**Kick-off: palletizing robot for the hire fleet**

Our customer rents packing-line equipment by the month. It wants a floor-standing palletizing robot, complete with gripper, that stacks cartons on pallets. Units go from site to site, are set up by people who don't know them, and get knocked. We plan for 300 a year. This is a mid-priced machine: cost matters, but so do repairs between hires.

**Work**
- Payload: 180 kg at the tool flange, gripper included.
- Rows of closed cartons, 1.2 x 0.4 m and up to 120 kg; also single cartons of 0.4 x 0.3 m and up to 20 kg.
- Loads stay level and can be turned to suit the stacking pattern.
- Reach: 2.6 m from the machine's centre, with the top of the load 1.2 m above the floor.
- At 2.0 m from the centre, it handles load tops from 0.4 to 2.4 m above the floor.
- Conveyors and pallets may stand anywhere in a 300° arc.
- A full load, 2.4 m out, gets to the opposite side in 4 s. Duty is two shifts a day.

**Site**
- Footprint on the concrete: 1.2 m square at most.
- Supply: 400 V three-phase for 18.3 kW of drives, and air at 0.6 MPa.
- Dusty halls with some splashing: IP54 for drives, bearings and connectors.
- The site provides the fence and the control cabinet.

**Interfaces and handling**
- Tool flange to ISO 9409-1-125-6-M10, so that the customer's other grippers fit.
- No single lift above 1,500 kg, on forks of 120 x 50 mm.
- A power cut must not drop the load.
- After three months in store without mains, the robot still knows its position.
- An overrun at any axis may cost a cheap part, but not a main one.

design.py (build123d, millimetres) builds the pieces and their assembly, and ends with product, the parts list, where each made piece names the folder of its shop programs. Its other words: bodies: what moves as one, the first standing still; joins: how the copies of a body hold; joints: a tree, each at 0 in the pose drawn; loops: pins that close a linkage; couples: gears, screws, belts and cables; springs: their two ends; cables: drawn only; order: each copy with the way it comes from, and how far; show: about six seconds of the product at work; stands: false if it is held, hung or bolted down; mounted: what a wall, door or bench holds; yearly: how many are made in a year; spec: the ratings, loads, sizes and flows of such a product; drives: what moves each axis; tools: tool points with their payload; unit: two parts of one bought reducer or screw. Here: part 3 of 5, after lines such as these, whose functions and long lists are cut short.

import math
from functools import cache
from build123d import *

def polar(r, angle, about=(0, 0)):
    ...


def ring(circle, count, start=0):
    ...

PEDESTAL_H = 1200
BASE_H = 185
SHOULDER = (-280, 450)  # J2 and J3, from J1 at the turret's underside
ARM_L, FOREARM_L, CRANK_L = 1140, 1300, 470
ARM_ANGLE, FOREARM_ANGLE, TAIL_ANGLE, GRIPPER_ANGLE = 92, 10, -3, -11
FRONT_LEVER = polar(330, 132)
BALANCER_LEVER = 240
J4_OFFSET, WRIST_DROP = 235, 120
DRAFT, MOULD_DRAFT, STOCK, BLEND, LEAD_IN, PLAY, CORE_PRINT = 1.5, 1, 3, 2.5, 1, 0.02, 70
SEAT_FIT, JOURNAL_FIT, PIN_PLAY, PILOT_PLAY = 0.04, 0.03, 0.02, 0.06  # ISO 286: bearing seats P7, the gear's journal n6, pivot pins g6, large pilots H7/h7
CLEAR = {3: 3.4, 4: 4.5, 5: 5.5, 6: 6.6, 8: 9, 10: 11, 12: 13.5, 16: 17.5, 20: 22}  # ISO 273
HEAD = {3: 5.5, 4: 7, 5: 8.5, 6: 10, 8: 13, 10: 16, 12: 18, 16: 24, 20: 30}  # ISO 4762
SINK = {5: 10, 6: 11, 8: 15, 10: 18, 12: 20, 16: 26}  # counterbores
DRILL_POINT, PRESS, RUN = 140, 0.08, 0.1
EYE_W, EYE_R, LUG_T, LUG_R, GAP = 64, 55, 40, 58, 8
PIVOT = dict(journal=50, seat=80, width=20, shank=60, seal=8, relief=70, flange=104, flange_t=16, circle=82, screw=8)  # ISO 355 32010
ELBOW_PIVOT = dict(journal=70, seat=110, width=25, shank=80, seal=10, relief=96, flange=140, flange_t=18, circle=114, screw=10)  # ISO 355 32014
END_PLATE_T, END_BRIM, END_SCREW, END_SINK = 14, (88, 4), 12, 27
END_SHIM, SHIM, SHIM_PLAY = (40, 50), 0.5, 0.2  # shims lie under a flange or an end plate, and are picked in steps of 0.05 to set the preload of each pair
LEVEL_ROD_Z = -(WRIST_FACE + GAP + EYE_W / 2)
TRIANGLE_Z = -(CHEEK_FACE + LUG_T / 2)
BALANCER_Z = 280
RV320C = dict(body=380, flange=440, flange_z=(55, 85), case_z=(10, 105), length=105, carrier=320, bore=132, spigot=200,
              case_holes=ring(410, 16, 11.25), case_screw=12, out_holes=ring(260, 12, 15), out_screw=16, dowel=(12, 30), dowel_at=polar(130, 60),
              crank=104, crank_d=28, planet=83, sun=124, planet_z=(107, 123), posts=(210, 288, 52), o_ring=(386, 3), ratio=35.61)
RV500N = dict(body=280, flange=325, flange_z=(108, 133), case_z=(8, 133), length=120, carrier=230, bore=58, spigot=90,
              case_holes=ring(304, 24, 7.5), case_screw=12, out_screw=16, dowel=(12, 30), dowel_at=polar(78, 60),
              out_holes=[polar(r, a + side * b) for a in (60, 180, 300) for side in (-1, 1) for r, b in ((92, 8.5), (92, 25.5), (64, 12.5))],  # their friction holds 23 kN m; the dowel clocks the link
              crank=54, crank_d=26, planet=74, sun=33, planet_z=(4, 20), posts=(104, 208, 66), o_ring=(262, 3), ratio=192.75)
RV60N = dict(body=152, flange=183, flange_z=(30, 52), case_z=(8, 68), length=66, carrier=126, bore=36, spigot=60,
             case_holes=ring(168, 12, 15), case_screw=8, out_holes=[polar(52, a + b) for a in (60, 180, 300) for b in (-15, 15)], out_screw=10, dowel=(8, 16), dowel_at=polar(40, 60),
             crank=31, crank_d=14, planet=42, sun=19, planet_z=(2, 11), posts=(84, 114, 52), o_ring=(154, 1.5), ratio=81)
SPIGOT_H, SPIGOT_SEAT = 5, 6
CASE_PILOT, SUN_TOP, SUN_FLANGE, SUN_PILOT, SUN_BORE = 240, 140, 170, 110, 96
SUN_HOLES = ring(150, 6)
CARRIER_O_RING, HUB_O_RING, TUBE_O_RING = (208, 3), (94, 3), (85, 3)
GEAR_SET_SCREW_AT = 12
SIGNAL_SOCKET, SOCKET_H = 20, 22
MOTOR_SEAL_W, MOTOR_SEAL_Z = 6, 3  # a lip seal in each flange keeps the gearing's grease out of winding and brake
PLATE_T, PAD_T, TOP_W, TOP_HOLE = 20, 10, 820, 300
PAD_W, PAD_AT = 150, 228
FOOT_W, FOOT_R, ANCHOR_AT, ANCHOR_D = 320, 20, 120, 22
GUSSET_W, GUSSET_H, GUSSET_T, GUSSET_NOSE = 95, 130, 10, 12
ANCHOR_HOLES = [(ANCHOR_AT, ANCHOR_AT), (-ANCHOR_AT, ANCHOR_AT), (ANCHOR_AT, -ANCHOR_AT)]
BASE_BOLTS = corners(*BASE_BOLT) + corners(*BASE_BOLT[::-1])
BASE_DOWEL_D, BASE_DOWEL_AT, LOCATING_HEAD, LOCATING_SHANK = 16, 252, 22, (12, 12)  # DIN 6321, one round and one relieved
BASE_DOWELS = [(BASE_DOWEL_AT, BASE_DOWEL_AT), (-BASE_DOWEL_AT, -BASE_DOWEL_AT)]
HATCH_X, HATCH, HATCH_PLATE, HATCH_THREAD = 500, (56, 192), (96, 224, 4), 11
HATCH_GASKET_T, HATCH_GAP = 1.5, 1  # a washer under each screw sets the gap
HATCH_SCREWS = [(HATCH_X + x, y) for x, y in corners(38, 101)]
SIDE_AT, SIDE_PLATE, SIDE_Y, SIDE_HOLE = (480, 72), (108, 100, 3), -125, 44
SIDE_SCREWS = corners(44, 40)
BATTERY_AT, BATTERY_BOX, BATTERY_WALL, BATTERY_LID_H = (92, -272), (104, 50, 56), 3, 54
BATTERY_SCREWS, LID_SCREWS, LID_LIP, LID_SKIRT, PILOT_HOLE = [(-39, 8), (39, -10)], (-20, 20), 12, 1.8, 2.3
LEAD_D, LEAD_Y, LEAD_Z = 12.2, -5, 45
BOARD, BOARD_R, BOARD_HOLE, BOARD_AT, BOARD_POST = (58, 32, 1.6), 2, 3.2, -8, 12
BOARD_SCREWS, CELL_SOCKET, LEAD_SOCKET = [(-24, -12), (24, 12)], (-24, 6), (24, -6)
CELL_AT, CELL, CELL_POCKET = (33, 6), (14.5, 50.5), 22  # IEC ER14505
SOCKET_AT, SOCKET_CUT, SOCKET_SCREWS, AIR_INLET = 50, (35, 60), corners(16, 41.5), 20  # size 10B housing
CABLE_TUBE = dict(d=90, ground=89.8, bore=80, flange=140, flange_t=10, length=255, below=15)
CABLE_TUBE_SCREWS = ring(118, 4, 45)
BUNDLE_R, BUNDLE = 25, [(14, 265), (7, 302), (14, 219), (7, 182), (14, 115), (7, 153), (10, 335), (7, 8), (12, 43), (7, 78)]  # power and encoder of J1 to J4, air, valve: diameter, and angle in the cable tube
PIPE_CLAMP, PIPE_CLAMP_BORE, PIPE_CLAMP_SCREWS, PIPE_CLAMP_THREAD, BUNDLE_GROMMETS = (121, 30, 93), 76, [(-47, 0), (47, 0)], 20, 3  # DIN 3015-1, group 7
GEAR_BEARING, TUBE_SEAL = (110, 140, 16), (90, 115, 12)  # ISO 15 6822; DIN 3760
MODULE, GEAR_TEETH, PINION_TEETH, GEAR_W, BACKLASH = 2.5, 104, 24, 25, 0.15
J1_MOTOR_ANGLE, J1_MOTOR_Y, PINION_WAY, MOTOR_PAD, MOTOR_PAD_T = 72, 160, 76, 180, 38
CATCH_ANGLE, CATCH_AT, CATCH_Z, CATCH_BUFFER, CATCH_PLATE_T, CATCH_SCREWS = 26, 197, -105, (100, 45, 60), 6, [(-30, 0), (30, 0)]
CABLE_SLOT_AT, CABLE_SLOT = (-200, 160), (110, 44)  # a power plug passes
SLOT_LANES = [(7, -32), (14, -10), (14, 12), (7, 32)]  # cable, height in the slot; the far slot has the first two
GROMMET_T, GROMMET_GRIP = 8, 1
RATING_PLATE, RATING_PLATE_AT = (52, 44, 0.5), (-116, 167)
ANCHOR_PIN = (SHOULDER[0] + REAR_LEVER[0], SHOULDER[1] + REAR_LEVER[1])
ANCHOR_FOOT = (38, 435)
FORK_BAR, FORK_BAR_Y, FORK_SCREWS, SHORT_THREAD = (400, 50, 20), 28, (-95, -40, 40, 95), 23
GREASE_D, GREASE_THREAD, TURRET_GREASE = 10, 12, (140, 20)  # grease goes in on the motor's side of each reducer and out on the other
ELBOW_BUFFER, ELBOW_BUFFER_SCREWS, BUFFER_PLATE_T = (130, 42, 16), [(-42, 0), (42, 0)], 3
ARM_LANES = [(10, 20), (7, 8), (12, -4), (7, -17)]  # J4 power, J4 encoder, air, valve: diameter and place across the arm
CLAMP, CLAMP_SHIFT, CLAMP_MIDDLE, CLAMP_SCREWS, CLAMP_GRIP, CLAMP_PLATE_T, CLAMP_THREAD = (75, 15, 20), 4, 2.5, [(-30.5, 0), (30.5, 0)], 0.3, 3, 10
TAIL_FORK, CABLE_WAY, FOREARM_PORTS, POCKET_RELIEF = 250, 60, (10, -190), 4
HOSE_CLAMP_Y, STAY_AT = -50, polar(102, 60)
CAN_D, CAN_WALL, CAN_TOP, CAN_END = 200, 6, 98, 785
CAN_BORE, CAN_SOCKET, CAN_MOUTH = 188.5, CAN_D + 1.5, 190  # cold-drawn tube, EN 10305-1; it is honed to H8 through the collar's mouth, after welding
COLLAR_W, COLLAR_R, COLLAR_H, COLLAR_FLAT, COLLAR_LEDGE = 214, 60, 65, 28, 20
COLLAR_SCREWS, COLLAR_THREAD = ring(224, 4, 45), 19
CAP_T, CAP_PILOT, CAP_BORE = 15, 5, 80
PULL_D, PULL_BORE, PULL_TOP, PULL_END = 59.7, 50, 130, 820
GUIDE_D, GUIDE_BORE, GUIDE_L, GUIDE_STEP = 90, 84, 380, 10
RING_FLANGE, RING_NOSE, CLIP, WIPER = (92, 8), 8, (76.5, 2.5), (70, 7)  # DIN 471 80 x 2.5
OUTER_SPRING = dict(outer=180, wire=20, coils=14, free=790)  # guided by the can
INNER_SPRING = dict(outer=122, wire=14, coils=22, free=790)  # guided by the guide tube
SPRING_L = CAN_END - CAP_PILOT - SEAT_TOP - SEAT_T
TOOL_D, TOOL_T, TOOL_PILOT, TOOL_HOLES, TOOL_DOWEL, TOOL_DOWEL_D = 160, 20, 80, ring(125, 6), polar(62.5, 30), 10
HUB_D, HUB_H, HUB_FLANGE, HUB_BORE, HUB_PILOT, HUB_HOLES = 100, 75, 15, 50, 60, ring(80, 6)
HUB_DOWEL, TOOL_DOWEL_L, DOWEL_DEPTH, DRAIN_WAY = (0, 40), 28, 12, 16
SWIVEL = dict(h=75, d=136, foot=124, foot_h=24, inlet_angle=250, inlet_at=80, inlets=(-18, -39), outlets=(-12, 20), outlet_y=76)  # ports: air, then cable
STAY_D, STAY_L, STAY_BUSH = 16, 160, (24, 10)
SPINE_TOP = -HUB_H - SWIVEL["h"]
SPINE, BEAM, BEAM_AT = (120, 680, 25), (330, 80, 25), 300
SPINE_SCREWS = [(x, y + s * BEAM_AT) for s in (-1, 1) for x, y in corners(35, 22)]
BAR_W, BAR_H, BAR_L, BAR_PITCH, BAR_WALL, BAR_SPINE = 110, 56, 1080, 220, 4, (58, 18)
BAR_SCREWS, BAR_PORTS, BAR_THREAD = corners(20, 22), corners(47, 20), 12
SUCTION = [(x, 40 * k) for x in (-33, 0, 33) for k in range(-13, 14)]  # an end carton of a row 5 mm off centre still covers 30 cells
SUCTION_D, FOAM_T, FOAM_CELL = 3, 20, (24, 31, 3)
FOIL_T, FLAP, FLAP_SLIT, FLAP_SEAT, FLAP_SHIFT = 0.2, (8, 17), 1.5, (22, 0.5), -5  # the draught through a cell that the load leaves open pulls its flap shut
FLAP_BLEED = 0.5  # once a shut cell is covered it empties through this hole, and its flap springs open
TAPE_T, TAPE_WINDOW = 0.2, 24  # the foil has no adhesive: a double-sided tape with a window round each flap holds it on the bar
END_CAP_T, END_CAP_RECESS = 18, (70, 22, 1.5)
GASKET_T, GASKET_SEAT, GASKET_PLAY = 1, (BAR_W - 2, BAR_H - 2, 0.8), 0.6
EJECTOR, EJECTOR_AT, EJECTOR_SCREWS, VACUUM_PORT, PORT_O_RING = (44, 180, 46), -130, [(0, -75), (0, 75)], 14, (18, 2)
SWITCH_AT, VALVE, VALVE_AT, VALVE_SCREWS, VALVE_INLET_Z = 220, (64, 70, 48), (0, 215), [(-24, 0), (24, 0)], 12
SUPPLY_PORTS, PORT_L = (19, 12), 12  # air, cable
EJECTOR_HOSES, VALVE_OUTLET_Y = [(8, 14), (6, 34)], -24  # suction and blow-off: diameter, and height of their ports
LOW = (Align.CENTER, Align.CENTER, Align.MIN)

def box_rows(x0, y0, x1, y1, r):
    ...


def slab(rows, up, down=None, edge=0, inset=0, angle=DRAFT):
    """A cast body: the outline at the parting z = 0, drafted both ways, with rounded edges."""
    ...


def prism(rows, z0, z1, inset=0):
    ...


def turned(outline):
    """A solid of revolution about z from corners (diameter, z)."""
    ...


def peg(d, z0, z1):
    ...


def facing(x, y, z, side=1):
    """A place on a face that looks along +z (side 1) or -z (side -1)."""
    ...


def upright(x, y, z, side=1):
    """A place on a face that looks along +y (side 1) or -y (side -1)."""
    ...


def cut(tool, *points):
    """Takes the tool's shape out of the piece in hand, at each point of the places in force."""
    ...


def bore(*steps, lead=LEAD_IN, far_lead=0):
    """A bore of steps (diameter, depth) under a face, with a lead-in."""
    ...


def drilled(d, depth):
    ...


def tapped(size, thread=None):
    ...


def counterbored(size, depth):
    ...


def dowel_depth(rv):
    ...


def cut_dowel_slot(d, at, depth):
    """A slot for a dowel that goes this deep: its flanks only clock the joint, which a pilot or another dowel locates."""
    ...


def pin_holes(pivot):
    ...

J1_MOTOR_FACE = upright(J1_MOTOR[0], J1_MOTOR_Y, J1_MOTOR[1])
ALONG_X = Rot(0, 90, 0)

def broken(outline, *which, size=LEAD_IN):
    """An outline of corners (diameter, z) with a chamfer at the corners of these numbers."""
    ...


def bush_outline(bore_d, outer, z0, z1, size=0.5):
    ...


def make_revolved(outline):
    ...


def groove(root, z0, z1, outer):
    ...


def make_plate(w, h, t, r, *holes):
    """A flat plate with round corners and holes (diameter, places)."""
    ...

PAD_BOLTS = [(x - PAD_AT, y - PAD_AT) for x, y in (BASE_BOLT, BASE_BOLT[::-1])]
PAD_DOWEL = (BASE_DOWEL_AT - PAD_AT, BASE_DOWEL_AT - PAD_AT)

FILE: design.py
def make_top_plate():
    return make_plate(TOP_W, TOP_W, PLATE_T, 10, (TOP_HOLE, [(0, 0)]), (20, BASE_BOLTS), (LOCATING_SHANK[0], BASE_DOWELS))


def make_pad():  # a fitted chock: each is milled to the height that is measured at its corner of the welded pedestal
    return make_plate(PAD_W, PAD_W, PAD_T, 6, (CLEAR[20] + 2, PAD_BOLTS), (BASE_DOWEL_D + 4, [PAD_DOWEL]))


def make_foot():
    return make_plate(FOOT_W, FOOT_W, PLATE_T, FOOT_R, (ANCHOR_D, [*ANCHOR_HOLES, (0, 0)]))


def make_gusset():
    with BuildPart() as gusset:
        with BuildSketch():
            Polygon((GUSSET_NOSE, 0), (GUSSET_W, 0), (GUSSET_W, GUSSET_NOSE), (GUSSET_NOSE, GUSSET_H), (0, GUSSET_H), (0, GUSSET_NOSE), align=None)
        extrude(amount=GUSSET_T)
    return gusset.part


def make_fork_bar():
    return make_plate(*FORK_BAR, 0, (CLEAR[12], [(x, 0) for x in FORK_SCREWS]))


SOCKET_PLACES = [(0, -SOCKET_AT), (0, SOCKET_AT)]
SOCKET_HOLES = [(x, y + v) for _, v in SOCKET_PLACES for x, y in SOCKET_SCREWS]


def make_connector_plate():
    with BuildPart() as plate:
        add(make_plate(*HATCH_PLATE, 8, (CLEAR[5], [(x - HATCH_X, y) for x, y in HATCH_SCREWS]), (4, SOCKET_HOLES)))
        with BuildSketch():
            with Locations(*SOCKET_PLACES):
                RectangleRounded(*SOCKET_CUT, 3)
        extrude(amount=HATCH_PLATE[2], mode=Mode.SUBTRACT)
    return plate.part


def make_hatch_gasket():
    with BuildPart() as gasket:
        add(make_plate(*HATCH_PLATE[:2], HATCH_GASKET_T, 8, (SINK[5] + 0.5, [(x - HATCH_X, y) for x, y in HATCH_SCREWS])))
        with BuildSketch():
            RectangleRounded(*HATCH, 10)
        extrude(amount=HATCH_GASKET_T, mode=Mode.SUBTRACT)
    return gasket.part


def make_side_plate():
    return make_plate(*SIDE_PLATE, 8, (CLEAR[5], SIDE_SCREWS), (AIR_INLET + 0.5, [(0, 0)]))


def make_rating_plate():
    return make_plate(*RATING_PLATE, 3)


def make_front_cap():
    with BuildPart() as cap:
        add(make_plate(COLLAR_W, COLLAR_W, CAP_T, COLLAR_R, (CLEAR[10], COLLAR_SCREWS)))
        add(turned(broken([(0, -CAP_PILOT), (CAN_MOUTH - RUN, -CAP_PILOT), (CAN_MOUTH - RUN, 0), (0, 0)], 1)))
        with Locations(facing(0, 0, -CAP_PILOT, -1)):
            cut(bore((CAP_BORE, CAP_T + CAP_PILOT)))
    return cap.part


def make_disc(d, bore_d, t, *holes):
    """A flat ring with holes (diameter, places)."""
    with BuildPart() as disc:
        with BuildSketch():
            Circle(d / 2)
            for size, places in [(bore_d, [(0, 0)])] * (bore_d > 0) + list(holes):
                with Locations(*places):
                    Circle(size / 2, mode=Mode.SUBTRACT)
        extrude(amount=t)
    return disc.part


def make_round_tube(d, bore_d, length):
    return make_disc(d, bore_d, length)


def make_tube_flange():
    return make_disc(CABLE_TUBE["flange"], CABLE_TUBE["d"] + 2 * RUN, CABLE_TUBE["flange_t"], (CLEAR[6], CABLE_TUBE_SCREWS))


def make_flange_shim(pivot):
    return make_disc(pivot["flange"], pivot["shank"] + 2 * SHIM_PLAY, SHIM, (CLEAR[pivot["screw"]], pin_holes(pivot)))


def make_pivot_shim():
    return make_flange_shim(PIVOT)


def make_elbow_shim():
    return make_flange_shim(ELBOW_PIVOT)


def make_balancer_tube():
    return make_round_tube(CAN_D, CAN_BORE, CAN_END - COLLAR_LEDGE - CAN_TOP)


def make_pull_rod():
    return make_round_tube(PULL_D, PULL_BORE, PULL_END - PULL_TOP)


def make_guide_tube():
    return make_round_tube(GUIDE_D, GUIDE_BORE, GUIDE_L)


def make_swivel_stay():  # keeps the swivel's housing from turning
    return make_round_tube(STAY_D, CLEAR[10], STAY_L)


def make_outer_spring():
    return make_round_tube(OUTER_SPRING["outer"], OUTER_SPRING["outer"] - 2 * OUTER_SPRING["wire"], SPRING_L)


def make_inner_spring():
    return make_round_tube(INNER_SPRING["outer"], INNER_SPRING["outer"] - 2 * INNER_SPRING["wire"], SPRING_L)


def elbow_buffer_body():
    return slab(box_rows(-ELBOW_BUFFER[0] / 2, -ELBOW_BUFFER[1] / 2, ELBOW_BUFFER[0] / 2, ELBOW_BUFFER[1] / 2, 10), ELBOW_BUFFER[2], 0, edge=5, angle=5)


def make_elbow_buffer():
    with BuildPart() as buffer:
        add(elbow_buffer_body())
        with Locations((0, 0, ELBOW_BUFFER[2])):
            cut(turned([(0, 0), (SINK[6] + 3, 0), (SINK[6] + 1, -ELBOW_BUFFER[2]), (0, -ELBOW_BUFFER[2])]), *ELBOW_BUFFER_SCREWS)
    return buffer.part


def make_buffer_plate():
    return make_plate(*ELBOW_BUFFER[:2], BUFFER_PLATE_T, 10, (CLEAR[6], ELBOW_BUFFER_SCREWS))


def make_slot_grommet(lanes):  # a knife slit to each hole lets its cable in
    with BuildPart() as grommet:
        with BuildSketch():
            SlotOverall(*[size + 2 * GROMMET_GRIP for size in CABLE_SLOT], rotation=90)
            for d, y in lanes:
                with Locations((0, y)):
                    Circle(d / 2, mode=Mode.SUBTRACT)
        extrude(amount=GROMMET_T)
    return grommet.part


def make_near_grommet():
    return make_slot_grommet(SLOT_LANES)


def make_far_grommet():
    return make_slot_grommet(SLOT_LANES[:2])


def make_port_grommet():  # slit like the others
    with BuildPart() as grommet:
        add(peg(CABLE_WAY + 2 * GROMMET_GRIP, 0, GROMMET_T))
        for d, z in ARM_LANES[2:]:
            cut(peg(d, 0, GROMMET_T), (0, -z))
    return grommet.part


def make_bundle_grommet():  # slit like the others
    return make_disc(PIPE_CLAMP_BORE + GROMMET_GRIP, 0, GROMMET_T, *[(d, [polar(BUNDLE_R, angle)]) for d, angle in BUNDLE])


def make_harness_clamp():
    with BuildPart() as clamp:
        add(make_plate(*CLAMP, 0, (CLEAR[6], CLAMP_SCREWS)))
        for d, z in ARM_LANES:
            with Locations((z - CLAMP_MIDDLE, 0)):
                Box(d, CLAMP[1], d - CLAMP_GRIP, align=LOW, mode=Mode.SUBTRACT)
    return clamp.part


def make_clamp_plate():  # spreads the screws' load over the clamp
    return make_plate(*CLAMP[:2], CLAMP_PLATE_T, 2, (CLEAR[6], CLAMP_SCREWS))


# ---------------------------------------------------------------- Battery box

BATTERY_ROWS = box_rows(-BATTERY_BOX[0] / 2, -BATTERY_BOX[1] / 2, BATTERY_BOX[0] / 2, BATTERY_BOX[1] / 2, 10)
BATTERY_RIM = BATTERY_BOX[2] + LID_LIP
LEAD_PLACE = Pos(BATTERY_BOX[0] / 2 - LID_SKIRT - 0.5 - (BATTERY_RIM - LEAD_Z) * math.tan(math.radians(MOULD_DRAFT)), LEAD_Y, LEAD_Z) * Rot(0, 90 + MOULD_DRAFT, 0)


def lid_screw_places(z):
    return [upright(x, 0.05 - BATTERY_BOX[1] / 2, z + LID_LIP / 2, -1) for x in LID_SCREWS]


def battery_tub(floor=0, inset=0):
    return slab(BATTERY_ROWS, 0, BATTERY_RIM - floor, edge=4.5 - floor, inset=LID_SKIRT + 0.5 + inset, angle=MOULD_DRAFT).moved(Pos(0, 0, BATTERY_RIM))


def battery_hood(roof=0):
    return slab(BATTERY_ROWS, BATTERY_LID_H - roof, 0, edge=4.5 - roof, inset=roof, angle=MOULD_DRAFT)


def sleeve(bore_d, wall, root, tip):
    """A moulded tube, drafted inside and out; bore_d is the bore at its root."""
    slope = 2 * abs(tip - root) * math.tan(math.radians(MOULD_DRAFT / 2))
    return turned([(bore_d, root), (bore_d + 2 * (wall + slope), root), (bore_d + 2 * wall + slope, tip), (bore_d + slope, tip)])


def battery_box_moulding():
    with BuildPart() as box:
        add(battery_tub())
        cut(battery_tub(BATTERY_WALL, BATTERY_WALL))
        with Locations(*[(x, 4 - BATTERY_BOX[1] / 2, 2) for x in LID_SCREWS]):  # pads for the lid's screws
            add(slab(box_rows(-4, 0, 4, 4.4, 1.5), BATTERY_RIM - 2, 0, angle=MOULD_DRAFT / 2))
        with Locations(*[(BOARD_AT + x, y) for x, y in BOARD_SCREWS]):
            add(sleeve(PILOT_HOLE, 1.8, BATTERY_WALL, BOARD_POST))
        with Locations(CELL_AT):
            add(sleeve(CELL[0] + 0.5, 1.4, BATTERY_WALL, CELL_POCKET))
        cut(peg(CLEAR[5], 0, BATTERY_WALL), *BATTERY_SCREWS)
    return box.part


def make_battery_box():
    with BuildPart() as box:
        add(battery_box_moulding())
        with Locations(*lid_screw_places(BATTERY_BOX[2])):
            cut(peg(PILOT_HOLE, -10, 0))
        with Locations(LEAD_PLACE):
            cut(peg(LEAD_D, -BATTERY_WALL - 1, 1))
    return box.part


def battery_lid_moulding():
    with BuildPart() as lid:
        add(battery_hood())
        cut(battery_hood(BATTERY_WALL))
        cut(slab(BATTERY_ROWS, LID_LIP, 0, inset=LID_SKIRT, angle=MOULD_DRAFT))
        with Locations((CELL_AT[0], CELL_AT[1] + 3)):  # keeps the cell down
            add(sleeve(7, 1.2, BATTERY_LID_H - BATTERY_WALL, BATTERY_WALL + CELL[1] + 0.5 - BATTERY_BOX[2]))
    return lid.part


def make_battery_lid():
    with BuildPart() as lid:
        add(battery_lid_moulding())
        with Locations(*lid_screw_places(0)):
            cut(peg(CLEAR[3], -4, 1))
    return lid.part


def make_battery_board():
    return make_plate(*BOARD, BOARD_R, (BOARD_HOLE, BOARD_SCREWS))


# ---------------------------------------------------------------- Gripper

BEAM_BAR_HOLES = [(x + s * BAR_PITCH / 2, y) for s in (-1, 1) for x, y in BAR_SCREWS]
BEAM_SPINE_HOLES = [(x, y - BEAM_AT) for x, y in SPINE_SCREWS[4:]]
BAR_TOP_HOLES = [(x, y + s * BEAM_AT) for s in (-1, 1) for x, y in BAR_SCREWS]
EJECTOR_HOLES = [(x, y + EJECTOR_AT) for x, y in EJECTOR_SCREWS]
FLAP_SEATS = [(x, y + FLAP_SHIFT) for x, y in SUCTION]
VALVE_HOLES = [(x + VALVE_AT[0], y + VALVE_AT[1]) for x, y in VALVE_SCREWS]


def make_spine():
    with BuildPart() as spine:
        add(make_plate(*SPINE, 0, (CLEAR[10], HUB_HOLES), (CLEAR[8], SPINE_SCREWS), (DRAIN_WAY, [(0, 0)])))
        with Locations((0, 0, SPINE[2])):
            cut(bore((HUB_PILOT, SPIGOT_SEAT)))
            cut_dowel_slot(TOOL_DOWEL_D, HUB_DOWEL, TOOL_DOWEL_L - DOWEL_DEPTH)
            cut(tapped(5), *VALVE_HOLES)
    return spine.part


def make_cross_beam():
    return make_plate(*BEAM, 0, (CLEAR[6], BEAM_BAR_HOLES), (8, BEAM_SPINE_HOLES))


def bar_section():
    """The extrusion: one vacuum chamber, a thick back for screws, a lobe in each corner."""
    with BuildSketch() as section:
        RectangleRounded(BAR_W, BAR_H, 3)
        with BuildSketch(mode=Mode.SUBTRACT) as chamber:
            Rectangle(BAR_W - 2 * BAR_WALL, BAR_H - 2 * BAR_WALL)
            with Locations((0, BAR_H / 2)):
                Rectangle(BAR_SPINE[0], 2 * BAR_SPINE[1], mode=Mode.SUBTRACT)
            with Locations(*BAR_PORTS):
                Rectangle(12, 12, mode=Mode.SUBTRACT)
            fillet(chamber.vertices(), 2)
    return section.face()


def make_vacuum_bar():
    with BuildPart() as bar:
        with BuildSketch(Plane.XZ):
            add(bar_section())
        extrude(amount=BAR_L / 2, both=True)
        with Locations((0, 0, BAR_H / 2)):
            cut(tapped(6, BAR_THREAD), *BAR_TOP_HOLES)
            cut(tapped(5, BAR_THREAD), *EJECTOR_HOLES)
            cut(drilled(VACUUM_PORT, BAR_SPINE[1] + 1), (0, EJECTOR_AT))
            cut(drilled(10, BAR_SPINE[1] + 1), (0, SWITCH_AT))
        with Locations(facing(0, 0, -BAR_H / 2, -1)):
            cut(drilled(SUCTION_D, BAR_WALL + 1), *SUCTION)
        with Locations((0, 0, -BAR_H / 2)):
            cut(peg(FLAP_SEAT[0], 0, FLAP_SEAT[1]), *FLAP_SEATS)
        with Locations(*[upright(0, side * BAR_L / 2, 0, side) for side in (1, -1)]):
            cut(tapped(5), *BAR_PORTS)
    return bar.part


def make_end_cap():
    with BuildPart() as cap:
        add(make_plate(BAR_W, BAR_H, END_CAP_T, 3))
        with BuildSketch(Plane.XY.offset(END_CAP_T)):
            RectangleRounded(*END_CAP_RECESS[:2], 6)
        extrude(amount=-END_CAP_RECESS[2], mode=Mode.SUBTRACT)
        cut(make_plate(*GASKET_SEAT, 3))
        with Locations((0, 0, END_CAP_T)):
            cut(counterbored(5, END_CAP_T), *BAR_PORTS)
    return cap.part


def make_cap_gasket():
    return make_plate(GASKET_SEAT[0] - GASKET_PLAY, GASKET_SEAT[1] - GASKET_PLAY, GASKET_T, 3, (CLEAR[5], BAR_PORTS))


def make_valve_foil():
    width, length = FLAP
    with BuildSketch() as slit:
        SlotOverall(length + FLAP_SLIT + width, width + 2 * FLAP_SLIT, rotation=90)
        SlotOverall(length - FLAP_SLIT + width, width, rotation=90, mode=Mode.SUBTRACT)
        split(bisect_by=Plane.XZ.offset((length - width + FLAP_SLIT) / 2), keep=Keep.BOTTOM)
    with BuildPart() as foil:
        with BuildSketch():
            RectangleRounded(BAR_W, BAR_L + 2 * END_CAP_T, 3)
            with Locations(*[(x, y + (FLAP_SLIT - width) / 2) for x, y in FLAP_SEATS]):
                add(slit.sketch, mode=Mode.SUBTRACT)
            with Locations(*SUCTION):
                Circle(FLAP_BLEED / 2, mode=Mode.SUBTRACT)
        extrude(amount=FOIL_T)
    return foil.part


def make_foil_tape():
    return make_plate(BAR_W, BAR_L + 2 * END_CAP_T, TAPE_T, 3, (TAPE_WINDOW, FLAP_SEATS))


def make_foam():
    with BuildPart() as foam:
        with BuildSketch():
            RectangleRounded(BAR_W, BAR_L + 2 * END_CAP_T, 3)
            with Locations(*SUCTION):
                RectangleRounded(*FOAM_CELL, mode=Mode.SUBTRACT)
        extrude(amount=FOAM_T)
    return foam.part


# ---------------------------------------------------------------- Bought reducers

FREE = 0.05  # between the fixed and the turning part of a bought unit


def reducer_sizes(rv):
    """Where the carrier's two flanges end, the main bearings' width, and the diameters of bearing bore, bearing seat and pin ring."""
    length, step = rv["length"], rv["body"] - rv["carrier"]
    return round(0.36 * length), round(0.72 * length), round(0.125 * length), rv["carrier"] - round(0.3 * step), rv["carrier"] + round(0.5 * step), rv["carrier"] + round(0.12 * step)


def face_groove(o_ring, z, way):
    bore_d, cord = o_ring
    return groove(bore_d - 0.1 * cord, z, z + way * 0.78 * cord, bore_d + 2.6 * cord)


def crank_places(rv):
    return ring(2 * rv["crank"], 3)


def carrier_posts(rv, z0, z1, play=0):
    inner, outer, angle = (size + 2 * way * play for size, way in zip(rv["posts"], (-1, 1, 1)))
    post = Solid.revolve(Face(Wire.make_polygon([(inner / 2, 0, z0), (outer / 2, 0, z0), (outer / 2, 0, z1), (inner / 2, 0, z1)])), angle, Axis.Z)
    return [post.moved(Rot(0, 0, a - angle / 2)) for a in (60, 180, 300)]


def make_reducer_case(rv):
    a, b, _, _, seat, pins = reducer_sizes(rv)
    (z0, z1), (f0, f1) = rv["case_z"], rv["flange_z"]
    with BuildPart() as case:
        add(turned(broken([(seat, z0), (rv["body"] - PILOT_PLAY, z0), (rv["body"] - PILOT_PLAY, z1), (seat, z1), (seat, b), (pins, b), (pins, a), (seat, a)], 1, 2)))
        add(turned(broken([(seat + 2, f0), (rv["flange"], f0), (rv["flange"], f1), (seat + 2, f1)], 1, 2)))
        if rv is RV500N:
            add(groove(CASE_PILOT, rv["length"] + 2, z1, seat + 2))
        cut(face_groove(rv["o_ring"], f1, -1))
        cut(peg(CLEAR[rv["case_screw"]], f0, f1), *rv["case_holes"])
    return case.part


def make_reducer_carrier(rv):
    a, b, w, neck, _, _ = reducer_sizes(rv)
    d, length, hollow = rv["carrier"], rv["length"], rv is RV320C
    with BuildPart() as carrier:
        add(turned(broken([(0, -SPIGOT_H), (rv["spigot"] - PLAY, -SPIGOT_H), (rv["spigot"] - PLAY, 0), (d, 0), (d, a - w), (neck, a - w), (neck, a), (0, a)], 1, 3)))
        add(turned([(0, b), (neck, b), (neck, b + w), (d, b + w), (d, length), (0, length)]))
        add(carrier_posts(rv, a - 1, b + 1))
        cut(peg(rv["bore"], rv["planet_z"][0] - 1 if rv is RV60N else -SPIGOT_H, length))
        if rv is RV60N:  # for the drain plug
            cut(peg(GREASE_D, -SPIGOT_H, length))
        cut(peg(rv["dowel"][0], 0, dowel_depth(rv) + 4), rv["dowel_at"])
        cut(peg(rv["crank_d"], rv["planet_z"][0] if not hollow else 10, length), *crank_places(rv))
        for o_ring in [CARRIER_O_RING] if hollow else [CARRIER_O_RING, HUB_O_RING] if rv is RV500N else []:
            cut(face_groove(o_ring, 0, 1))
        if not hollow:
            cut(peg(rv["planet"] + 3, rv["planet_z"][0] - 1, rv["planet_z"][1] + 1), *crank_places(rv))
        if rv is RV500N:
            with Locations((0, 0, length)):
                cut(counterbored(rv["out_screw"], length), *rv["out_holes"])
        else:
            cut(peg(rv["out_screw"], 0, 2 * rv["out_screw"]), *rv["out_holes"])
    return carrier.part


def eccentricity(rv):
    return round(rv["crank_d"] / 20, 1)


def make_cycloid_disc(rv, side):
    a, b, _, _, _, pins = reducer_sizes(rv)
    middle, throw = (a + b) / 2, side * eccentricity(rv)
    z0, z1 = sorted((middle + side * 0.5, middle + side * ((b - a) / 2 - 0.5)))
    with BuildPart() as disc:
        with Locations((throw, 0)):
            add(groove(rv["bore"] + 3, z0, z1, pins - 2 * abs(throw) - 0.6))
            cut(peg(1.25 * rv["crank_d"], z0, z1), *crank_places(rv))
        cut(carrier_posts(rv, a, b, play=2))
    return disc.part


def make_reducer_crank(rv):
    """A crankshaft with two eccentrics and its planet gear."""
    a, b, _, _, _, _ = reducer_sizes(rv)
    middle = (a + b) / 2
    with BuildPart() as crank:
        add(peg(rv["crank_d"], min(10, rv["planet_z"][0]), max(rv["length"] - 3, rv["planet_z"][1])))
        add(peg(rv["planet"], *rv["planet_z"]))
        for side in (1, -1):
            with Locations((side * eccentricity(rv), 0)):
                add(peg(1.25 * rv["crank_d"], *sorted((middle + side * 0.5, middle + side * (b - a) / 2))))
    return crank.part


def make_main_bearing(rv):
    """An angular-contact ball bearing; z = 0 is the face toward the discs."""
    _, _, w, neck, seat, pins = reducer_sizes(rv)
    return make_revolved([(neck + 2 * FREE, 0.5), (pins, 0.5), (pins, 0), (seat, 0), (seat, w - FREE), (neck + 2 * FREE, w - FREE)])


def make_lip_seal(bore_d, outer, width):
    """A rotary shaft seal to DIN 3760; its lip is drawn into the shaft."""
    step = (outer - bore_d) / 2
    return make_revolved([(outer, 0), (outer, width), (outer - 0.6 * step, width), (outer - 0.6 * step, 0.3 * width), (bore_d + 0.8 * step, 0.3 * width), (bore_d + 0.8 * step, 0.8 * width),
                          (bore_d + 1, 0.8 * width), (bore_d - 0.4, 0.6 * width), (bore_d + 1, 0.3 * width), (bore_d + 1, 0)])


def make_output_seal(rv):
    return make_lip_seal(rv["carrier"], reducer_sizes(rv)[4], round(rv["length"] / 11))


def set_screw_place(motor, motor_z):
    """The top of the set screw that holds an input gear on its motor's shaft, opposite the key."""
    return Pos(PLAY / 2 - motor["shaft"] / 2 - motor["set_screw"][1], 0, motor_z - motor["spigot_h"] - GEAR_SET_SCREW_AT) * Rot(0, -90, 0)


def make_input_gear(rv, motor, motor_z):
    top, end = motor_z - motor["spigot_h"] - 0.8, motor_z - motor["shaft_l"]
    hub, (z0, z1) = rv["bore"] - 3, rv["planet_z"]
    with BuildPart() as gear:
        add(turned(broken([(0, z0), (rv["sun"], z0), (rv["sun"], z1 + 2), (rv["sun"] - 4, z1 + 2), (rv["sun"] - 4, end - 16), (hub, end - 6), (hub, top), (motor["shaft"], top), (motor["shaft"], end - 1), (0, end - 1)], 7)))
        with Locations((0, 0, end - 1)):
            Box(motor["shaft"] / 2 + 0.33 * motor["key"], motor["key"], motor["shaft_l"], align=(Align.MIN, Align.CENTER, Align.MIN), mode=Mode.SUBTRACT)
        with Locations(set_screw_place(motor, motor_z)):
            cut(peg(motor["set_screw"][0], -motor["set_screw"][1] - 2, 3))
    return gear.part


def make_j1_sun():
    rv = RV320C
    foot, z0 = rv["length"] - 25, rv["planet_z"][1] + 3
    with BuildPart() as sun:
        add(turned(broken([(SUN_BORE, foot), (rv["bore"] - 2 * FREE, foot), (rv["bore"] - 2 * FREE, rv["length"]), (rv["sun"], rv["length"]), (rv["sun"], z0), (SUN_FLANGE, z0), (SUN_FLANGE, SUN_TOP),
                           (SUN_PILOT - PLAY, SUN_TOP), (SUN_PILOT - PLAY, SUN_TOP + SPIGOT_H), (SUN_BORE, SUN_TOP + SPIGOT_H)], 8)))
        cut(peg(8, z0, SUN_TOP), *SUN_HOLES)
    return sun.part


# ---------------------------------------------------------------- Bought servo motors

def motor_sizes(motor):
    """The stator's outer diameter and bore, the bearings' bore, outer diameter and width, the seal's outer diameter, and the places of stator, rear bearing and brake."""
    square, length = motor["square"], motor["length"]
    journal = motor["shaft"] + 5
    return dict(stator=round(0.8 * square), gap=round(0.5 * square), journal=journal, bearing=2 * journal, width=round(0.45 * journal), seal=journal + 10,
                stack=(round(0.2 * length), round(0.54 * length)), rear=round(0.66 * length), brake=(round(0.78 * length), round(0.94 * length)))


def motor_sockets(motor):
    """The place and thread diameter of the power socket and the encoder socket."""
    return [(Pos(motor["square"] / 2 + SOCKET_H, 0, z) * ALONG_X, d) for z, d in ((motor["power_z"], motor["power"]), (motor["length"] + motor["cap_l"] / 2, SIGNAL_SOCKET))]


def motor_bolts(motor):
    """The places of the bright heads on the rear end shield and on the encoder's cap."""
    shield = [Pos(*p, motor["length"]) for start in (20, 70) for p in ring(0.89 * motor["square"], 4, start)]
    return shield + [Pos(*p, motor["length"] + motor["cap_l"]) for p in ring(0.72 * motor["cap"], 4, 45)]


def make_motor_housing(motor):
    square, length, m = motor["square"], motor["length"], motor_sizes(motor)
    holes = ring(motor["circle"], 4, 45)
    with BuildPart() as housing:
        with BuildSketch():
            RectangleRounded(square, square, 0.09 * square)
            with Locations(*holes):
                Circle(CLEAR[motor["screw"]] / 2, mode=Mode.SUBTRACT)
        extrude(amount=motor["flange_t"])
        with BuildSketch(Plane.XY.offset(motor["flange_t"])) as frame:
            Rectangle(square, square)
            with Locations(*ring(motor["circle"] + 2 * 1.414 * 20, 4, 45)):
                RectangleRounded(40 + 1.5 * HEAD[motor["screw"]], 40 + 1.5 * HEAD[motor["screw"]], 0.75 * HEAD[motor["screw"]], mode=Mode.SUBTRACT)
        extrude(amount=length - motor["flange_t"])
        for z in (m["stack"][0] - 14, m["rear"], m["brake"][0] - 8):  # seams between end shields and frame
            with BuildSketch(Plane.XY.offset(z)):
                Rectangle(square + 2, square + 2)
                Rectangle(square - 2, square - 2, mode=Mode.SUBTRACT)
            extrude(amount=1.5, mode=Mode.SUBTRACT)
        add(turned(broken([(0, -motor["spigot_h"]), (motor["spigot"] - PLAY, -motor["spigot_h"]), (motor["spigot"] - PLAY, 0), (0, 0)], 1, size=0.5)))
        add(turned(broken([(0, length), (motor["cap"], length), (motor["cap"], length + motor["cap_l"]), (0, length + motor["cap_l"])], 2, size=6)))
        with Locations(*motor_bolts(motor)):
            cut(peg(motor["bolt"][0], -motor["bolt"][1] - 1, 0))
        for place, d in motor_sockets(motor):
            with Locations(place):
                add(peg(d, -12, 0))
                add(peg(d + 6, motor["cap"] / 2 - square / 2 - SOCKET_H - 6, -12))
        cut(turned([(0, -10), (m["seal"], -10), (m["seal"], MOTOR_SEAL_Z), (m["journal"] + 1, MOTOR_SEAL_Z),
                    (m["journal"] + 1, 4), (m["bearing"], 4), (m["bearing"], 4 + m["width"]), (m["stator"], 4 + m["width"]), (m["stator"], m["rear"]), (m["bearing"], m["rear"]),
                    (m["bearing"], m["rear"] + m["width"]), (m["journal"] + 6, m["rear"] + m["width"]), (m["journal"] + 6, m["brake"][0]), (m["stator"] - 10, m["brake"][0]), (m["stator"] - 10, m["brake"][1]),
                    (20, m["brake"][1]), (20, length), (motor["cap"] - 8, length), (motor["cap"] - 8, length + motor["cap_l"] - 8), (0, length + motor["cap_l"] - 8)]))
        cut(face_groove(motor["o_ring"], 0, 1))
    return housing.part


def make_motor_stator(motor):
    m = motor_sizes(motor)
    (z0, z1), coil = m["stack"], round(0.07 * motor["length"])
    return make_revolved([(m["gap"], z0), (m["gap"] + 8, z0), (m["gap"] + 12, z0 - coil), (m["stator"] - 18, z0 - coil), (m["stator"] - 14, z0), (m["stator"], z0),
                          (m["stator"], z1), (m["stator"] - 14, z1), (m["stator"] - 18, z1 + coil), (m["gap"] + 12, z1 + coil), (m["gap"] + 8, z1), (m["gap"], z1)])

def make_motor_rotor(motor):
    m = motor_sizes(motor)
    shaft, journal, shoulder, disc = motor["shaft"] - PLAY, m["journal"] - 2 * FREE, -motor["spigot_h"] - 0.8, m["brake"][0] + 8
    front, rear = 4 + m["width"] + FREE, m["rear"] - FREE
    with BuildPart() as rotor:
        add(turned(broken([(0, -motor["shaft_l"]), (shaft, -motor["shaft_l"]), (shaft, shoulder), (journal, shoulder), (journal, front), (journal + 8, front), (journal + 8, m["stack"][0]), (m["gap"] - 2, m["stack"][0]),
                           (m["gap"] - 2, m["stack"][1]), (journal + 8, m["stack"][1]), (journal + 8, rear), (journal, rear), (journal, disc), (m["gap"] + 10, disc), (m["gap"] + 10, disc + 4),
                           (16, disc + 4), (16, motor["length"] + 14), (0, motor["length"] + 14)], 1)))
        with Locations((0, 0, 3 - motor["shaft_l"])):  # key to DIN 6885
            Box(shaft / 2 + 0.3 * motor["key"], motor["key"] - PLAY, motor["shaft_l"] - 20, align=(Align.MIN, Align.CENTER, Align.MIN))
        cut(peg(motor["screw"], -motor["shaft_l"], 28 - motor["shaft_l"]))
    return rotor.part


def make_motor_bearing(motor):
    m = motor_sizes(motor)
    return make_revolved(bush_outline(m["journal"], m["bearing"], 0, m["width"]))


def make_motor_seal(motor):
    m = motor_sizes(motor)
    return make_lip_seal(m["journal"], m["seal"], MOTOR_SEAL_W)


def make_motor_brake(motor):
    m = motor_sizes(motor)
    (z0, z1), outer = m["brake"], m["stator"] - 10
    return make_revolved([(m["journal"] + 6, z0), (outer, z0), (outer, z1), (30, z1), (30, z0 + 12.2), (m["gap"] + 14, z0 + 12.2), (m["gap"] + 14, z0 + 7.8), (m["journal"] + 6, z0 + 7.8)])


def make_motor_encoder(motor):
    z = motor["length"]
    return make_revolved([(16.2, z), (60, z), (60, z + 24), (0, z + 24), (0, z + 15), (16.2, z + 15)])


def plug_outlet(d):
    """Where the cable leaves an angled plug, in the plug's coordinates."""
    return Vector(1.5 * d + 6, 0, d / 2 + 8)


def make_plug(d):
    """A keyed, angled plug with a coupling nut; z = 0 is the socket's face."""
    with BuildPart() as plug:
        add(turned(broken([(d, -10), (d + 6, -10), (d + 6, 6), (d, 6), (d, d + 10), (0, d + 10), (0, 0), (d, 0)], 4, size=4)))
        with Locations(Pos(0, 0, plug_outlet(d).Z) * ALONG_X):
            add(turned([(0, 0), (d - 4, 0), (d - 4, 1.2 * d), (0.65 * d, plug_outlet(d).X), (0, plug_outlet(d).X)]))
    return plug.part


# ---------------------------------------------------------------- Standard parts

def raceway(pivot):
    """The cup's front face, and the raceway's diameter there and at the back."""
    return 0.22 * pivot["width"], pivot["seat"] - 7, pivot["relief"] - 5


def make_cone(pivot):
    z, big, small = raceway(pivot)
    w, back = pivot["width"], pivot["shank"] + 2
    end = big + (small - big) * (w - 1 - z) / (w - z)
    return make_revolved(broken([(pivot["journal"], 0), (back, 0), (back, 2), (big - FREE, z), (end - FREE, w - 1), (pivot["journal"], w - 1)], 0, size=0.5))


def make_cup(pivot):
    z, big, small = raceway(pivot)
    return make_revolved(broken([(big, z), (pivot["seat"], z), (pivot["seat"], pivot["width"]), (small, pivot["width"])], 2, size=0.8))


def make_bearing_ring(inner):
    bore_d, outer, w = GEAR_BEARING
    middle, way = (bore_d + outer) / 2, -1 if inner else 1
    race = middle + way * FREE
    seat = bore_d if inner else outer
    return make_revolved([(seat, 0), (middle + way * 6, 0), (middle + way * 6, 3), (race, 3), (race, 5), (race + 6, w / 2), (race, w - 5), (race, w - 3), (middle + way * 6, w - 3), (middle + way * 6, w), (seat, w)])


def make_o_ring(bore_d, cord):
    with BuildPart() as o_ring:
        Torus((bore_d + cord) / 2, cord / 2)
    return o_ring.part


KEY = {4: 3, 5: 4, 6: 5, 8: 6, 10: 8, 12: 10, 16: 14, 20: 17}


def hexagon(across, z0, z1):
    return Solid.extrude(Face(Wire.make_polygon([(x, y, z0) for x, y in ring(across / math.cos(math.pi / 6), 6)])), (0, 0, z1 - z0))


@cache
def make_screw(size, length):
    """ISO 4762."""
    with BuildPart() as screw:
        add(turned([(0, -length), (size - 1, -length), (size, 0.5 - length), (size, 0), (HEAD[size], 0), (HEAD[size], 0.9 * size), (0.88 * HEAD[size], size), (0, size)]))
        cut(hexagon(KEY[size], 0.45 * size, size))
    return screw.part


def make_set_screw(size, length):
    """ISO 4026."""
    with BuildPart() as screw:
        add(turned([(0, -length), (size - 1, -length), (size, 0.5 - length), (size, 0), (0, 0)]))
        cut(hexagon(size / 2, -0.39 * length, 0))
    return screw.part


def make_end_screw():
    """ISO 10642 M12 x 35."""
    with BuildPart() as screw:
        add(turned([(0, -35), (9.6, -35), (12, -33.8), (12, -7.44), (26.88, 0), (0, 0)]))
        cut(hexagon(8, -5.3, 0))
    return screw.part


def make_tapping_screw():
    return make_revolved([(0, -9.5), (0.6, -9.5), (2.9, -7.2), (2.9, 0), (5.5, 0), (5.5, 1.4), (3.6, 2.4), (0, 2.4)])


def make_washer(bore_d, outer, t):
    return make_round_tube(outer, bore_d, t)


def make_end_shim():
    """DIN 988."""
    return make_washer(END_SHIM[0] + SHIM_PLAY, END_SHIM[1] - SHIM_PLAY, SHIM)


def make_locating_pin(relieved):
    """DIN 6321; a relieved pin bears only on two narrow lands, across the line to the round one."""
    (shank, length), d = LOCATING_SHANK, BASE_DOWEL_D - PIN_PLAY
    with BuildPart() as pin:
        add(turned([(0, 0), (d, 0), (d, LOCATING_HEAD - 4), (d - 2, LOCATING_HEAD), (0, LOCATING_HEAD)]))
        if relieved:
            with BuildSketch():
                Polygon((0, d / 2 + 3), (-shank / 2 - 0.5, 0), (0, -d / 2 - 3), (shank / 2 + 0.5, 0), align=None)
            extrude(amount=LOCATING_HEAD, mode=Mode.INTERSECT)
        add(turned(broken([(0, -length), (shank + PIN_PLAY, -length), (shank + PIN_PLAY, 0), (0, 0)], 1)))
    return pin.part


def make_pipe_clamp_half():
    """DIN 3015-1."""
    with BuildPart() as half:
        add(make_plate(*PIPE_CLAMP[:2], PIPE_CLAMP[2] / 2, 6, (CLEAR[6], PIPE_CLAMP_SCREWS)))
        with Locations(upright(0, 0, PIPE_CLAMP[2] / 2)):
            cut(peg(PIPE_CLAMP_BORE, -PIPE_CLAMP[1], PIPE_CLAMP[1]))
    return half.part


def make_pipe_clamp_plate(hole, t):
    return make_plate(*PIPE_CLAMP[:2], t, 6, (hole, PIPE_CLAMP_SCREWS))


def make_wiper():
    """A rod wiper in a steel case; its lip is drawn into the rod."""
    outer, width = WIPER
    return make_revolved([(outer, 0), (outer, width), (PULL_D + 4, width), (PULL_D + 1, width + 2), (PULL_D - 0.4, width + 2), (PULL_D + 2, 2), (PULL_D + 2, 0)])


def make_dowel(d, length):
    """ISO 2338."""
    return make_revolved(broken([(0, 0), (d, 0), (d, length), (0, length)], 1, 2, size=d / 10))


def make_circlip():
    with BuildPart() as clip:
        with BuildSketch():
            with Locations((1.5, 0)):
                Circle(CLIP[0] / 2 + 5.3)
            with Locations((-CLIP[0] / 2 - 3, 0)):
                RectangleRounded(12, 22, 4)
            Circle(CLIP[0] / 2, mode=Mode.SUBTRACT)
            with Locations((-CLIP[0] / 2, 0)):
                Rectangle(30, 5, mode=Mode.SUBTRACT)
        extrude(amount=CLIP[1])
    return clip.part


def make_fitting(thread, thread_l, across, hex_h, outline):
    """A part that screws in: thread toward -z, a hexagon, and a round body."""
    with BuildPart() as fitting:
        add(peg(thread, -thread_l, 0))
        add(hexagon(across, 0, hex_h))
        add(turned([(0, hex_h), *outline, (0, outline[-1][1])]))
    return fitting.part


def make_grease_nipple():
    return make_fitting(GREASE_D, 7, 13, 4, [(6, 4), (4.5, 8), (6.5, 10), (6.5, 11), (4, 13)])


def make_air_inlet():
    return make_fitting(AIR_INLET, 24, 24, 7, [(21, 7), (21, 18), (17, 19), (17, 22)])


def make_lock_nut(thread, across, height):
    with BuildPart() as nut:
        add(hexagon(across, 0, height))
        cut(peg(thread, 0, height))
    return nut.part


def make_gland():
    with BuildPart() as gland:
        add(make_fitting(12, 8, 15, 3.5, [(12, 3.5), (12, 5.5), (16.7, 5.5), (16.7, 16), (12, 22)]))
        cut(peg(6.2, -8, 22))
    return gland.part


def make_vacuum_switch():
    return make_fitting(10, 8, 17, 6, [(20, 6), (20, 40), (12, 42), (12, 48)])


def make_buffer(size, stud):
    with BuildPart() as buffer:
        add(peg(size[0], 0, size[1]))
        fillet(buffer.edges().sort_by(Axis.Z)[-1], 10)
        add(peg(stud[0], -stud[1], 0))
    return buffer.part


def make_crank_buffer():
    with BuildPart() as buffer:
        add(make_plate(*CATCH_BUFFER, 6, (CLEAR[8], CATCH_SCREWS)))
        fillet(buffer.faces().sort_by(Axis.Z)[-1].outer_wire().edges(), 4)
        cut(peg(SINK[8], CATCH_PLATE_T, CATCH_BUFFER[2]), *CATCH_SCREWS)
    return buffer.part


def make_connector():
    """A size 10B bulkhead housing with its insert, hood and locking lever."""
    with BuildPart() as connector:
        add(make_plate(43, 93, 4, 4, (CLEAR[4], SOCKET_SCREWS)))
        add(prism(box_rows(-21.5, -35, 21.5, 35, 4), 4, 28))
        with Locations((0, 0, 28)):
            add(slab(box_rows(-20.5, -34, 20.5, 34, 5), 56, 0, edge=6, angle=3))
        add(prism(box_rows(-24, -28, -20, 28, 1), 12, 34))
        add(prism(box_rows(-16.5, -28, 16.5, 28, 3), -22, 0))
    return connector.part


def make_cell():
    return make_revolved(broken([(0, 0), (CELL[0], 0), (CELL[0], CELL[1]), (0, CELL[1])], 1, 2, size=0.5))


def make_block_unit(size, screws):
    """A valve or ejector body with two counterbored feet."""
    with BuildPart() as unit:
        add(make_plate(*size, 4))
        chamfer(unit.edges().group_by(Axis.Z)[-1], 2)
        cut(peg(CLEAR[5], 0, 10), *screws)
        cut(peg(SINK[5], 10, size[2]), *screws)
    return unit.part


def make_ejector():
    with BuildPart() as ejector:
        add(make_block_unit(EJECTOR, EJECTOR_SCREWS))
        cut(peg(VACUUM_PORT, 0, 20))
        cut(face_groove(PORT_O_RING, 0, 1))
        with Locations(upright(0, EJECTOR[1] / 2, EJECTOR[2] / 2 + 8)):  # silencer
            add(peg(26, 0, 30))
        for d, z in EJECTOR_HOSES:
            with Locations(upright(0, -EJECTOR[1] / 2, z, -1)):
                add(peg(d + 6, 0, PORT_L))
    return ejector.part


def make_valve():
    with BuildPart() as valve:
        add(make_block_unit(VALVE, VALVE_SCREWS))
        with Locations((0, 16, VALVE[2]), (0, -16, VALVE[2])):  # coils
            Box(24, 28, 28, align=LOW)
        for x, d in zip(SWIVEL["outlets"], SUPPLY_PORTS):
            with Locations(upright(x, -VALVE[1] / 2, VALVE_INLET_Z, -1)):
                add(peg(d, 0, PORT_L))
        for d, z in EJECTOR_HOSES:
            with Locations(Pos(0, VALVE_OUTLET_Y, z) * ALONG_X):
                add(peg(d + 6, -VALVE[0] / 2 - PORT_L, VALVE[0] / 2 + PORT_L))
    return valve.part


def make_swivel_rotor():
    """The turning part of the rotary union; z = 0 is its face under the hub."""
    h, foot = SWIVEL["h"], SWIVEL["foot_h"] - SWIVEL["h"]
    with BuildPart() as rotor:
        add(turned(broken([(HUB_BORE, -h - SPIGOT_H), (HUB_PILOT - PLAY, -h - SPIGOT_H), (HUB_PILOT - PLAY, -h), (SWIVEL["foot"], -h), (SWIVEL["foot"], foot), (HUB_D, foot), (HUB_D, 0),
                           (HUB_PILOT, 0), (HUB_PILOT, -SPIGOT_SEAT), (HUB_BORE, -SPIGOT_SEAT)], 1, 3, 4, 7)))
        for x, d in zip(SWIVEL["outlets"], SUPPLY_PORTS):
            with Locations(upright(x, 0, VALVE_INLET_Z - h)):
                add(peg(d, HUB_D / 2, SWIVEL["outlet_y"]))
        cut(peg(CLEAR[10], -h, 0), *HUB_HOLES)
        cut([peg(TOOL_DOWEL_D, -DOWEL_DEPTH - 6, 0), peg(TOOL_DOWEL_D, -h, DOWEL_DEPTH + 2 - h)], HUB_DOWEL)
    return rotor.part


SWIVEL_INLETS = [Rot(0, 0, SWIVEL["inlet_angle"]) * upright(SWIVEL["inlet_at"], 2 * PORT_L, z) for z in SWIVEL["inlets"]]


def make_swivel_housing():
    """The part that stands still with the wrist, with its inlets and its torque arm."""
    low, (eye, t) = SWIVEL["foot_h"] - SWIVEL["h"] + FREE, STAY_BUSH
    with BuildPart() as housing:
        add(turned(broken([(0, low), (SWIVEL["d"], low), (SWIVEL["d"], -1), (0, -1)], 1, 2)))
        add(prism([(0, 0, 40), (*STAY_AT, eye / 2 + 6)], -1 - t, -1))
        with Locations(Rot(0, 0, SWIVEL["inlet_angle"])):
            add(prism(box_rows(HUB_D / 2, -PORT_L, SWIVEL["inlet_at"] + PORT_L, PORT_L, 3), low + 3, -4))
        for place, d in zip(SWIVEL_INLETS, SUPPLY_PORTS):
            with Locations(place):
                add(peg(d, -PORT_L, 0))
        cut(peg(HUB_D + 2 * FREE, low, 0))
        cut(peg(eye, low, 0), STAY_AT)
    return housing.part


def make_pivot_seal(pivot):
    return make_lip_seal(pivot["shank"], pivot["seat"], pivot["seal"])


def make_earth_lug():
    with BuildPart() as lug:
        with BuildSketch():
            with Locations((-6, 0)):
                SlotCenterToCenter(12, 12)
            Circle(3.2, mode=Mode.SUBTRACT)
        extrude(amount=1)
        with Locations(Pos(-8, 0, 4) * Rot(0, -90, 0)):
            add(peg(8, 0, 10))
    return lug.part



def plus(a, b):
    return (a[0] + b[0], a[1] + b[1])


ELBOW_AT = polar(ARM_L, ARM_ANGLE, SHOULDER)
WRIST_AT = polar(-FOREARM_L, FOREARM_ANGLE, ELBOW_AT)
CRANK_PIN_AT = polar(CRANK_L, FOREARM_ANGLE + TAIL_ANGLE, SHOULDER)
FLIP = Rot(180, 0, 0)

BASE = Pos(0, 0, PEDESTAL_H)
SLEW = BASE * Pos(0, 0, BASE_H)
TURRET = SLEW * Pos(0, 0, RV320C["flange_z"][1]) * Rot(90, 0, 0)
ARM = TURRET * Pos(*SHOULDER) * Rot(0, 0, ARM_ANGLE)
CRANK = TURRET * Pos(*SHOULDER) * Rot(0, 0, FOREARM_ANGLE + TAIL_ANGLE)
FOREARM = TURRET * Pos(*ELBOW_AT) * Rot(0, 0, FOREARM_ANGLE)
TRIANGLE = TURRET * Pos(*ELBOW_AT, TRIANGLE_Z)
ANCHOR = TURRET * Pos(*ANCHOR_FOOT, TRIANGLE_Z)
WRIST = TURRET * Pos(*WRIST_AT)
DRIVE_LINK = TURRET * Pos(*CRANK_PIN_AT) * Rot(0, 0, ARM_ANGLE) * FLIP
REAR_LINK = TURRET * Pos(*ANCHOR_PIN, LEVEL_ROD_Z) * Rot(0, 0, ARM_ANGLE) * FLIP
FRONT_LINK = WRIST * Pos(*FRONT_LEVER, LEVEL_ROD_Z) * Rot(0, 0, FOREARM_ANGLE)
UPPER_EYE = ARM * Pos(ARM_L, 0, BALANCER_Z) * Rot(0, 0, 180)
LOWER_EYE = ARM * Pos(BALANCER_LEVER, 0, BALANCER_Z)
BALANCER = UPPER_EYE * ALONG_X * Rot(0, 0, 180)
J4 = WRIST * upright(-J4_OFFSET, -WRIST_DROP - RV60N["flange_z"][1], 0)
TOOL = J4 * Pos(0, 0, -TOOL_T) * Rot(0, 0, GRIPPER_ANGLE)
J1_GEAR = SLEW * Rot(0, 0, -J1_MOTOR_ANGLE)
J1_ROTOR = TURRET * J1_MOTOR_FACE * Rot(0, 0, 180 - J1_MOTOR_ANGLE + 180 / PINION_TEETH)
SPINE_Z = SPINE_TOP - SPINE[2]
BAR_Z = SPINE_Z - BEAM[2] - BAR_H / 2
BARS = [TOOL * Pos(side * BAR_PITCH / 2, 0, BAR_Z) for side in (-1, 1)]
UP, DOWN, NEAR, FAR = [0, 0, 1], [0, 0, -1], [0, -1, 0], [0, 1, 0]

# ---------------------------------------------------------------- Every copy: its place, its body, its joins and its way in

PLACES, BODIES, JOINS = {}, {"stand": []}, []


def fit(piece, body, *places):
    """Adds copies of a piece to a body, and gives their names."""
    first = len(PLACES.setdefault(piece, []))
    PLACES[piece] += places
    names = [f"{piece}-{first + k + 1}" for k in range(len(places))]
    BODIES.setdefault(body, []).extend(names)
    return names


def join(how, copies, to):  # dowels are m6 in H7 holes, set with retaining compound, and are drawn at their nominal size
    JOINS.extend([a, b, how] for a in copies for b in to)


def spot(place, *point):
    return [round(v, 3) for v in (place * Pos(*point or (0, 0, 0))).position]


def way(place, *direction):
    return [round(v, 6) for v in (place * Pos(*direction or (0, 0, 1))).position - place.position]


def put(copies, direction=UP, travel=200):
    return {"put": copies, "from": direction, "travel": travel}


def group(name, steps, direction=UP, travel=400):
    return [{"group": name, "steps": steps}, put(["@" + name], direction, travel)]


def screwed(size, length, body, place, points, travel=0):
    """Cap screws whose heads bear on this place."""
    return put(fit(f"Screw M{size}x{length}", body, *[place * Pos(*p) for p in points]), way(place), travel or length + 10)


def eye_bearings(host, body, pin_body, faces, pivot=PIVOT):
    """A bearing and a seal under each of these faces. The pins slide into the cones."""
    kind, steps = "Elbow" if pivot is ELBOW_PIVOT else "Pivot", []
    for face in faces:
        seat = face * Pos(0, 0, -pivot["seal"] - 1) * FLIP
        cone, cup = fit(f"{kind} bearing cone", pin_body, seat), fit(f"{kind} bearing cup", body, seat)
        seal = fit(f"{kind} seal", body, face * Pos(0, 0, -0.5) * FLIP)
        join("press", cup + seal, host)
        steps += [put(cone + cup, way(face), 50), put(seal, way(face), 30)]
    return steps


def both_faces(place, half=EYE_W / 2):
    return [place * facing(0, 0, side * half, side) for side in (1, -1)]


def pinned(piece, body, face, pivot=PIVOT, shim=None):
    """A flanged pin and its screws; in a fork, the shim under its flange sets the bearings' preload."""
    size, place = pivot["screw"], face * Pos(0, 0, SHIM if shim else 0)
    steps = [put(fit(shim, body, face), way(face), 30)] if shim else []
    return [*steps, put(fit(piece, body, place), way(face), 130), screwed(size, 2 * size + 4 + size // 10, body, place * Pos(0, 0, pivot["flange_t"] - size - 0.5), pin_holes(pivot))]


def end_plate(body, face):
    """The screw clamps the plate through a shim onto the pin's end."""
    seat = face * Pos(0, 0, -PIVOT["seal"] - 1)
    return [put(fit("End shim", body, seat * FLIP), way(face), 30), put(fit("End plate", body, seat), way(face), 30), put(fit("End screw", body, seat * Pos(0, 0, END_PLATE_T)), way(face), 45)]


def reducer(name, rv, case, body, output, output_body):
    """The parts of one reducer, and its O-ring."""
    a, b, *_ = reducer_sizes(rv)
    parts = fit(f"{name} case", body, case) + fit(f"{name} carrier", output_body, output)
    parts += fit(f"{name} front disc", output_body, output) + fit(f"{name} rear disc", output_body, output)
    parts += fit(f"{name} crankshaft", output_body, *[output * Pos(*p) for p in crank_places(rv)])
    parts += fit(f"{name} main bearing", body, case * Pos(0, 0, a) * FLIP, case * Pos(0, 0, b))
    parts += fit(f"{name} seal", body, case * Pos(0, 0, rv["case_z"][0] + 1))
    return parts, fit(f"{name} O-ring", body, case * Pos(0, 0, rv["flange_z"][1] - 0.39 * rv["o_ring"][1]))


def servo(name, motor, place, body, rotor, rotor_body, turns):
    """One motor: its parts, its O-ring, the steps for its plugs, and the places of the plugs' outlets."""
    m = motor_sizes(motor)
    parts = [n for part in ("housing", "stator", "brake", "encoder") for n in fit(f"{name} {part}", body, place)]
    parts += fit(f"{name} bearing", body, place * Pos(0, 0, 4), place * Pos(0, 0, m["rear"])) + fit(f"{name} rotor", rotor_body, rotor)
    parts += fit(f"{name} bolt", body, *[place * p for p in motor_bolts(motor)]) + fit(f"{name} seal", body, place * Pos(0, 0, MOTOR_SEAL_Z) * FLIP)
    plugs, outlets = [], []
    for piece, (socket, d), turn in zip((f"{name} plug", "Encoder plug"), motor_sockets(motor), turns):
        plug = place * socket * Rot(0, 0, turn)
        plugs.append(put(fit(piece, body, plug), way(plug), 20))
        outlets.append(plug * Pos(plug_outlet(d)) * ALONG_X)
    return parts, fit(f"{name} O-ring", body, place * Pos(0, 0, 0.39 * motor["o_ring"][1])), plugs, outlets


def motor_screws(motor, length, body, place):
    return screwed(motor["screw"], length, body, place * Pos(0, 0, motor["flange_t"]), ring(motor["circle"], 4, 45))


def plugs_in(body, *places):  # a grease outlet's plug is taken out while grease is pumped in
    return [put(fit("Set screw M10x10", body, place * Pos(0, 0, -1)), way(place), 20) for place in places]


def nipple_in(body, place):
    return put(fit("Grease nipple", body, place), way(place), 20)


def clocking_dowel(rv, parts, body, output):
    """The dowel is pressed into the reducer's carrier on the bench, and enters the slot of the link."""
    dowel = fit("Dowel {}x{}".format(*rv["dowel"]), body, output * Pos(*rv["dowel_at"], -dowel_depth(rv)))
    join("press", dowel, [part for part in parts if "carrier" in part])
    return put(dowel, way(output, 0, 0, -1), 40)


def bundle_clamp(body, seat, plate):
    """A pipe clamp that squeezes a stack of grommets round all ten lines of the harness."""
    halves = fit("Pipe clamp half", body, seat, seat * facing(0, 0, PIPE_CLAMP[2], -1))
    grommets = fit("Bundle grommet", body, *[seat * Location(Plane((0, (k - BUNDLE_GROMMETS / 2) * GROMMET_T, PIPE_CLAMP[2] / 2), (0, 0, 1), (0, 1, 0))) for k in range(BUNDLE_GROMMETS)])
    join("clamp", grommets, halves)
    return [put(halves[:1], UP, 60), *[put([grommet], UP, 60) for grommet in grommets], put(halves[1:], UP, 60), put(fit(plate, body, seat * Pos(0, 0, PIPE_CLAMP[2])), UP, 30)]
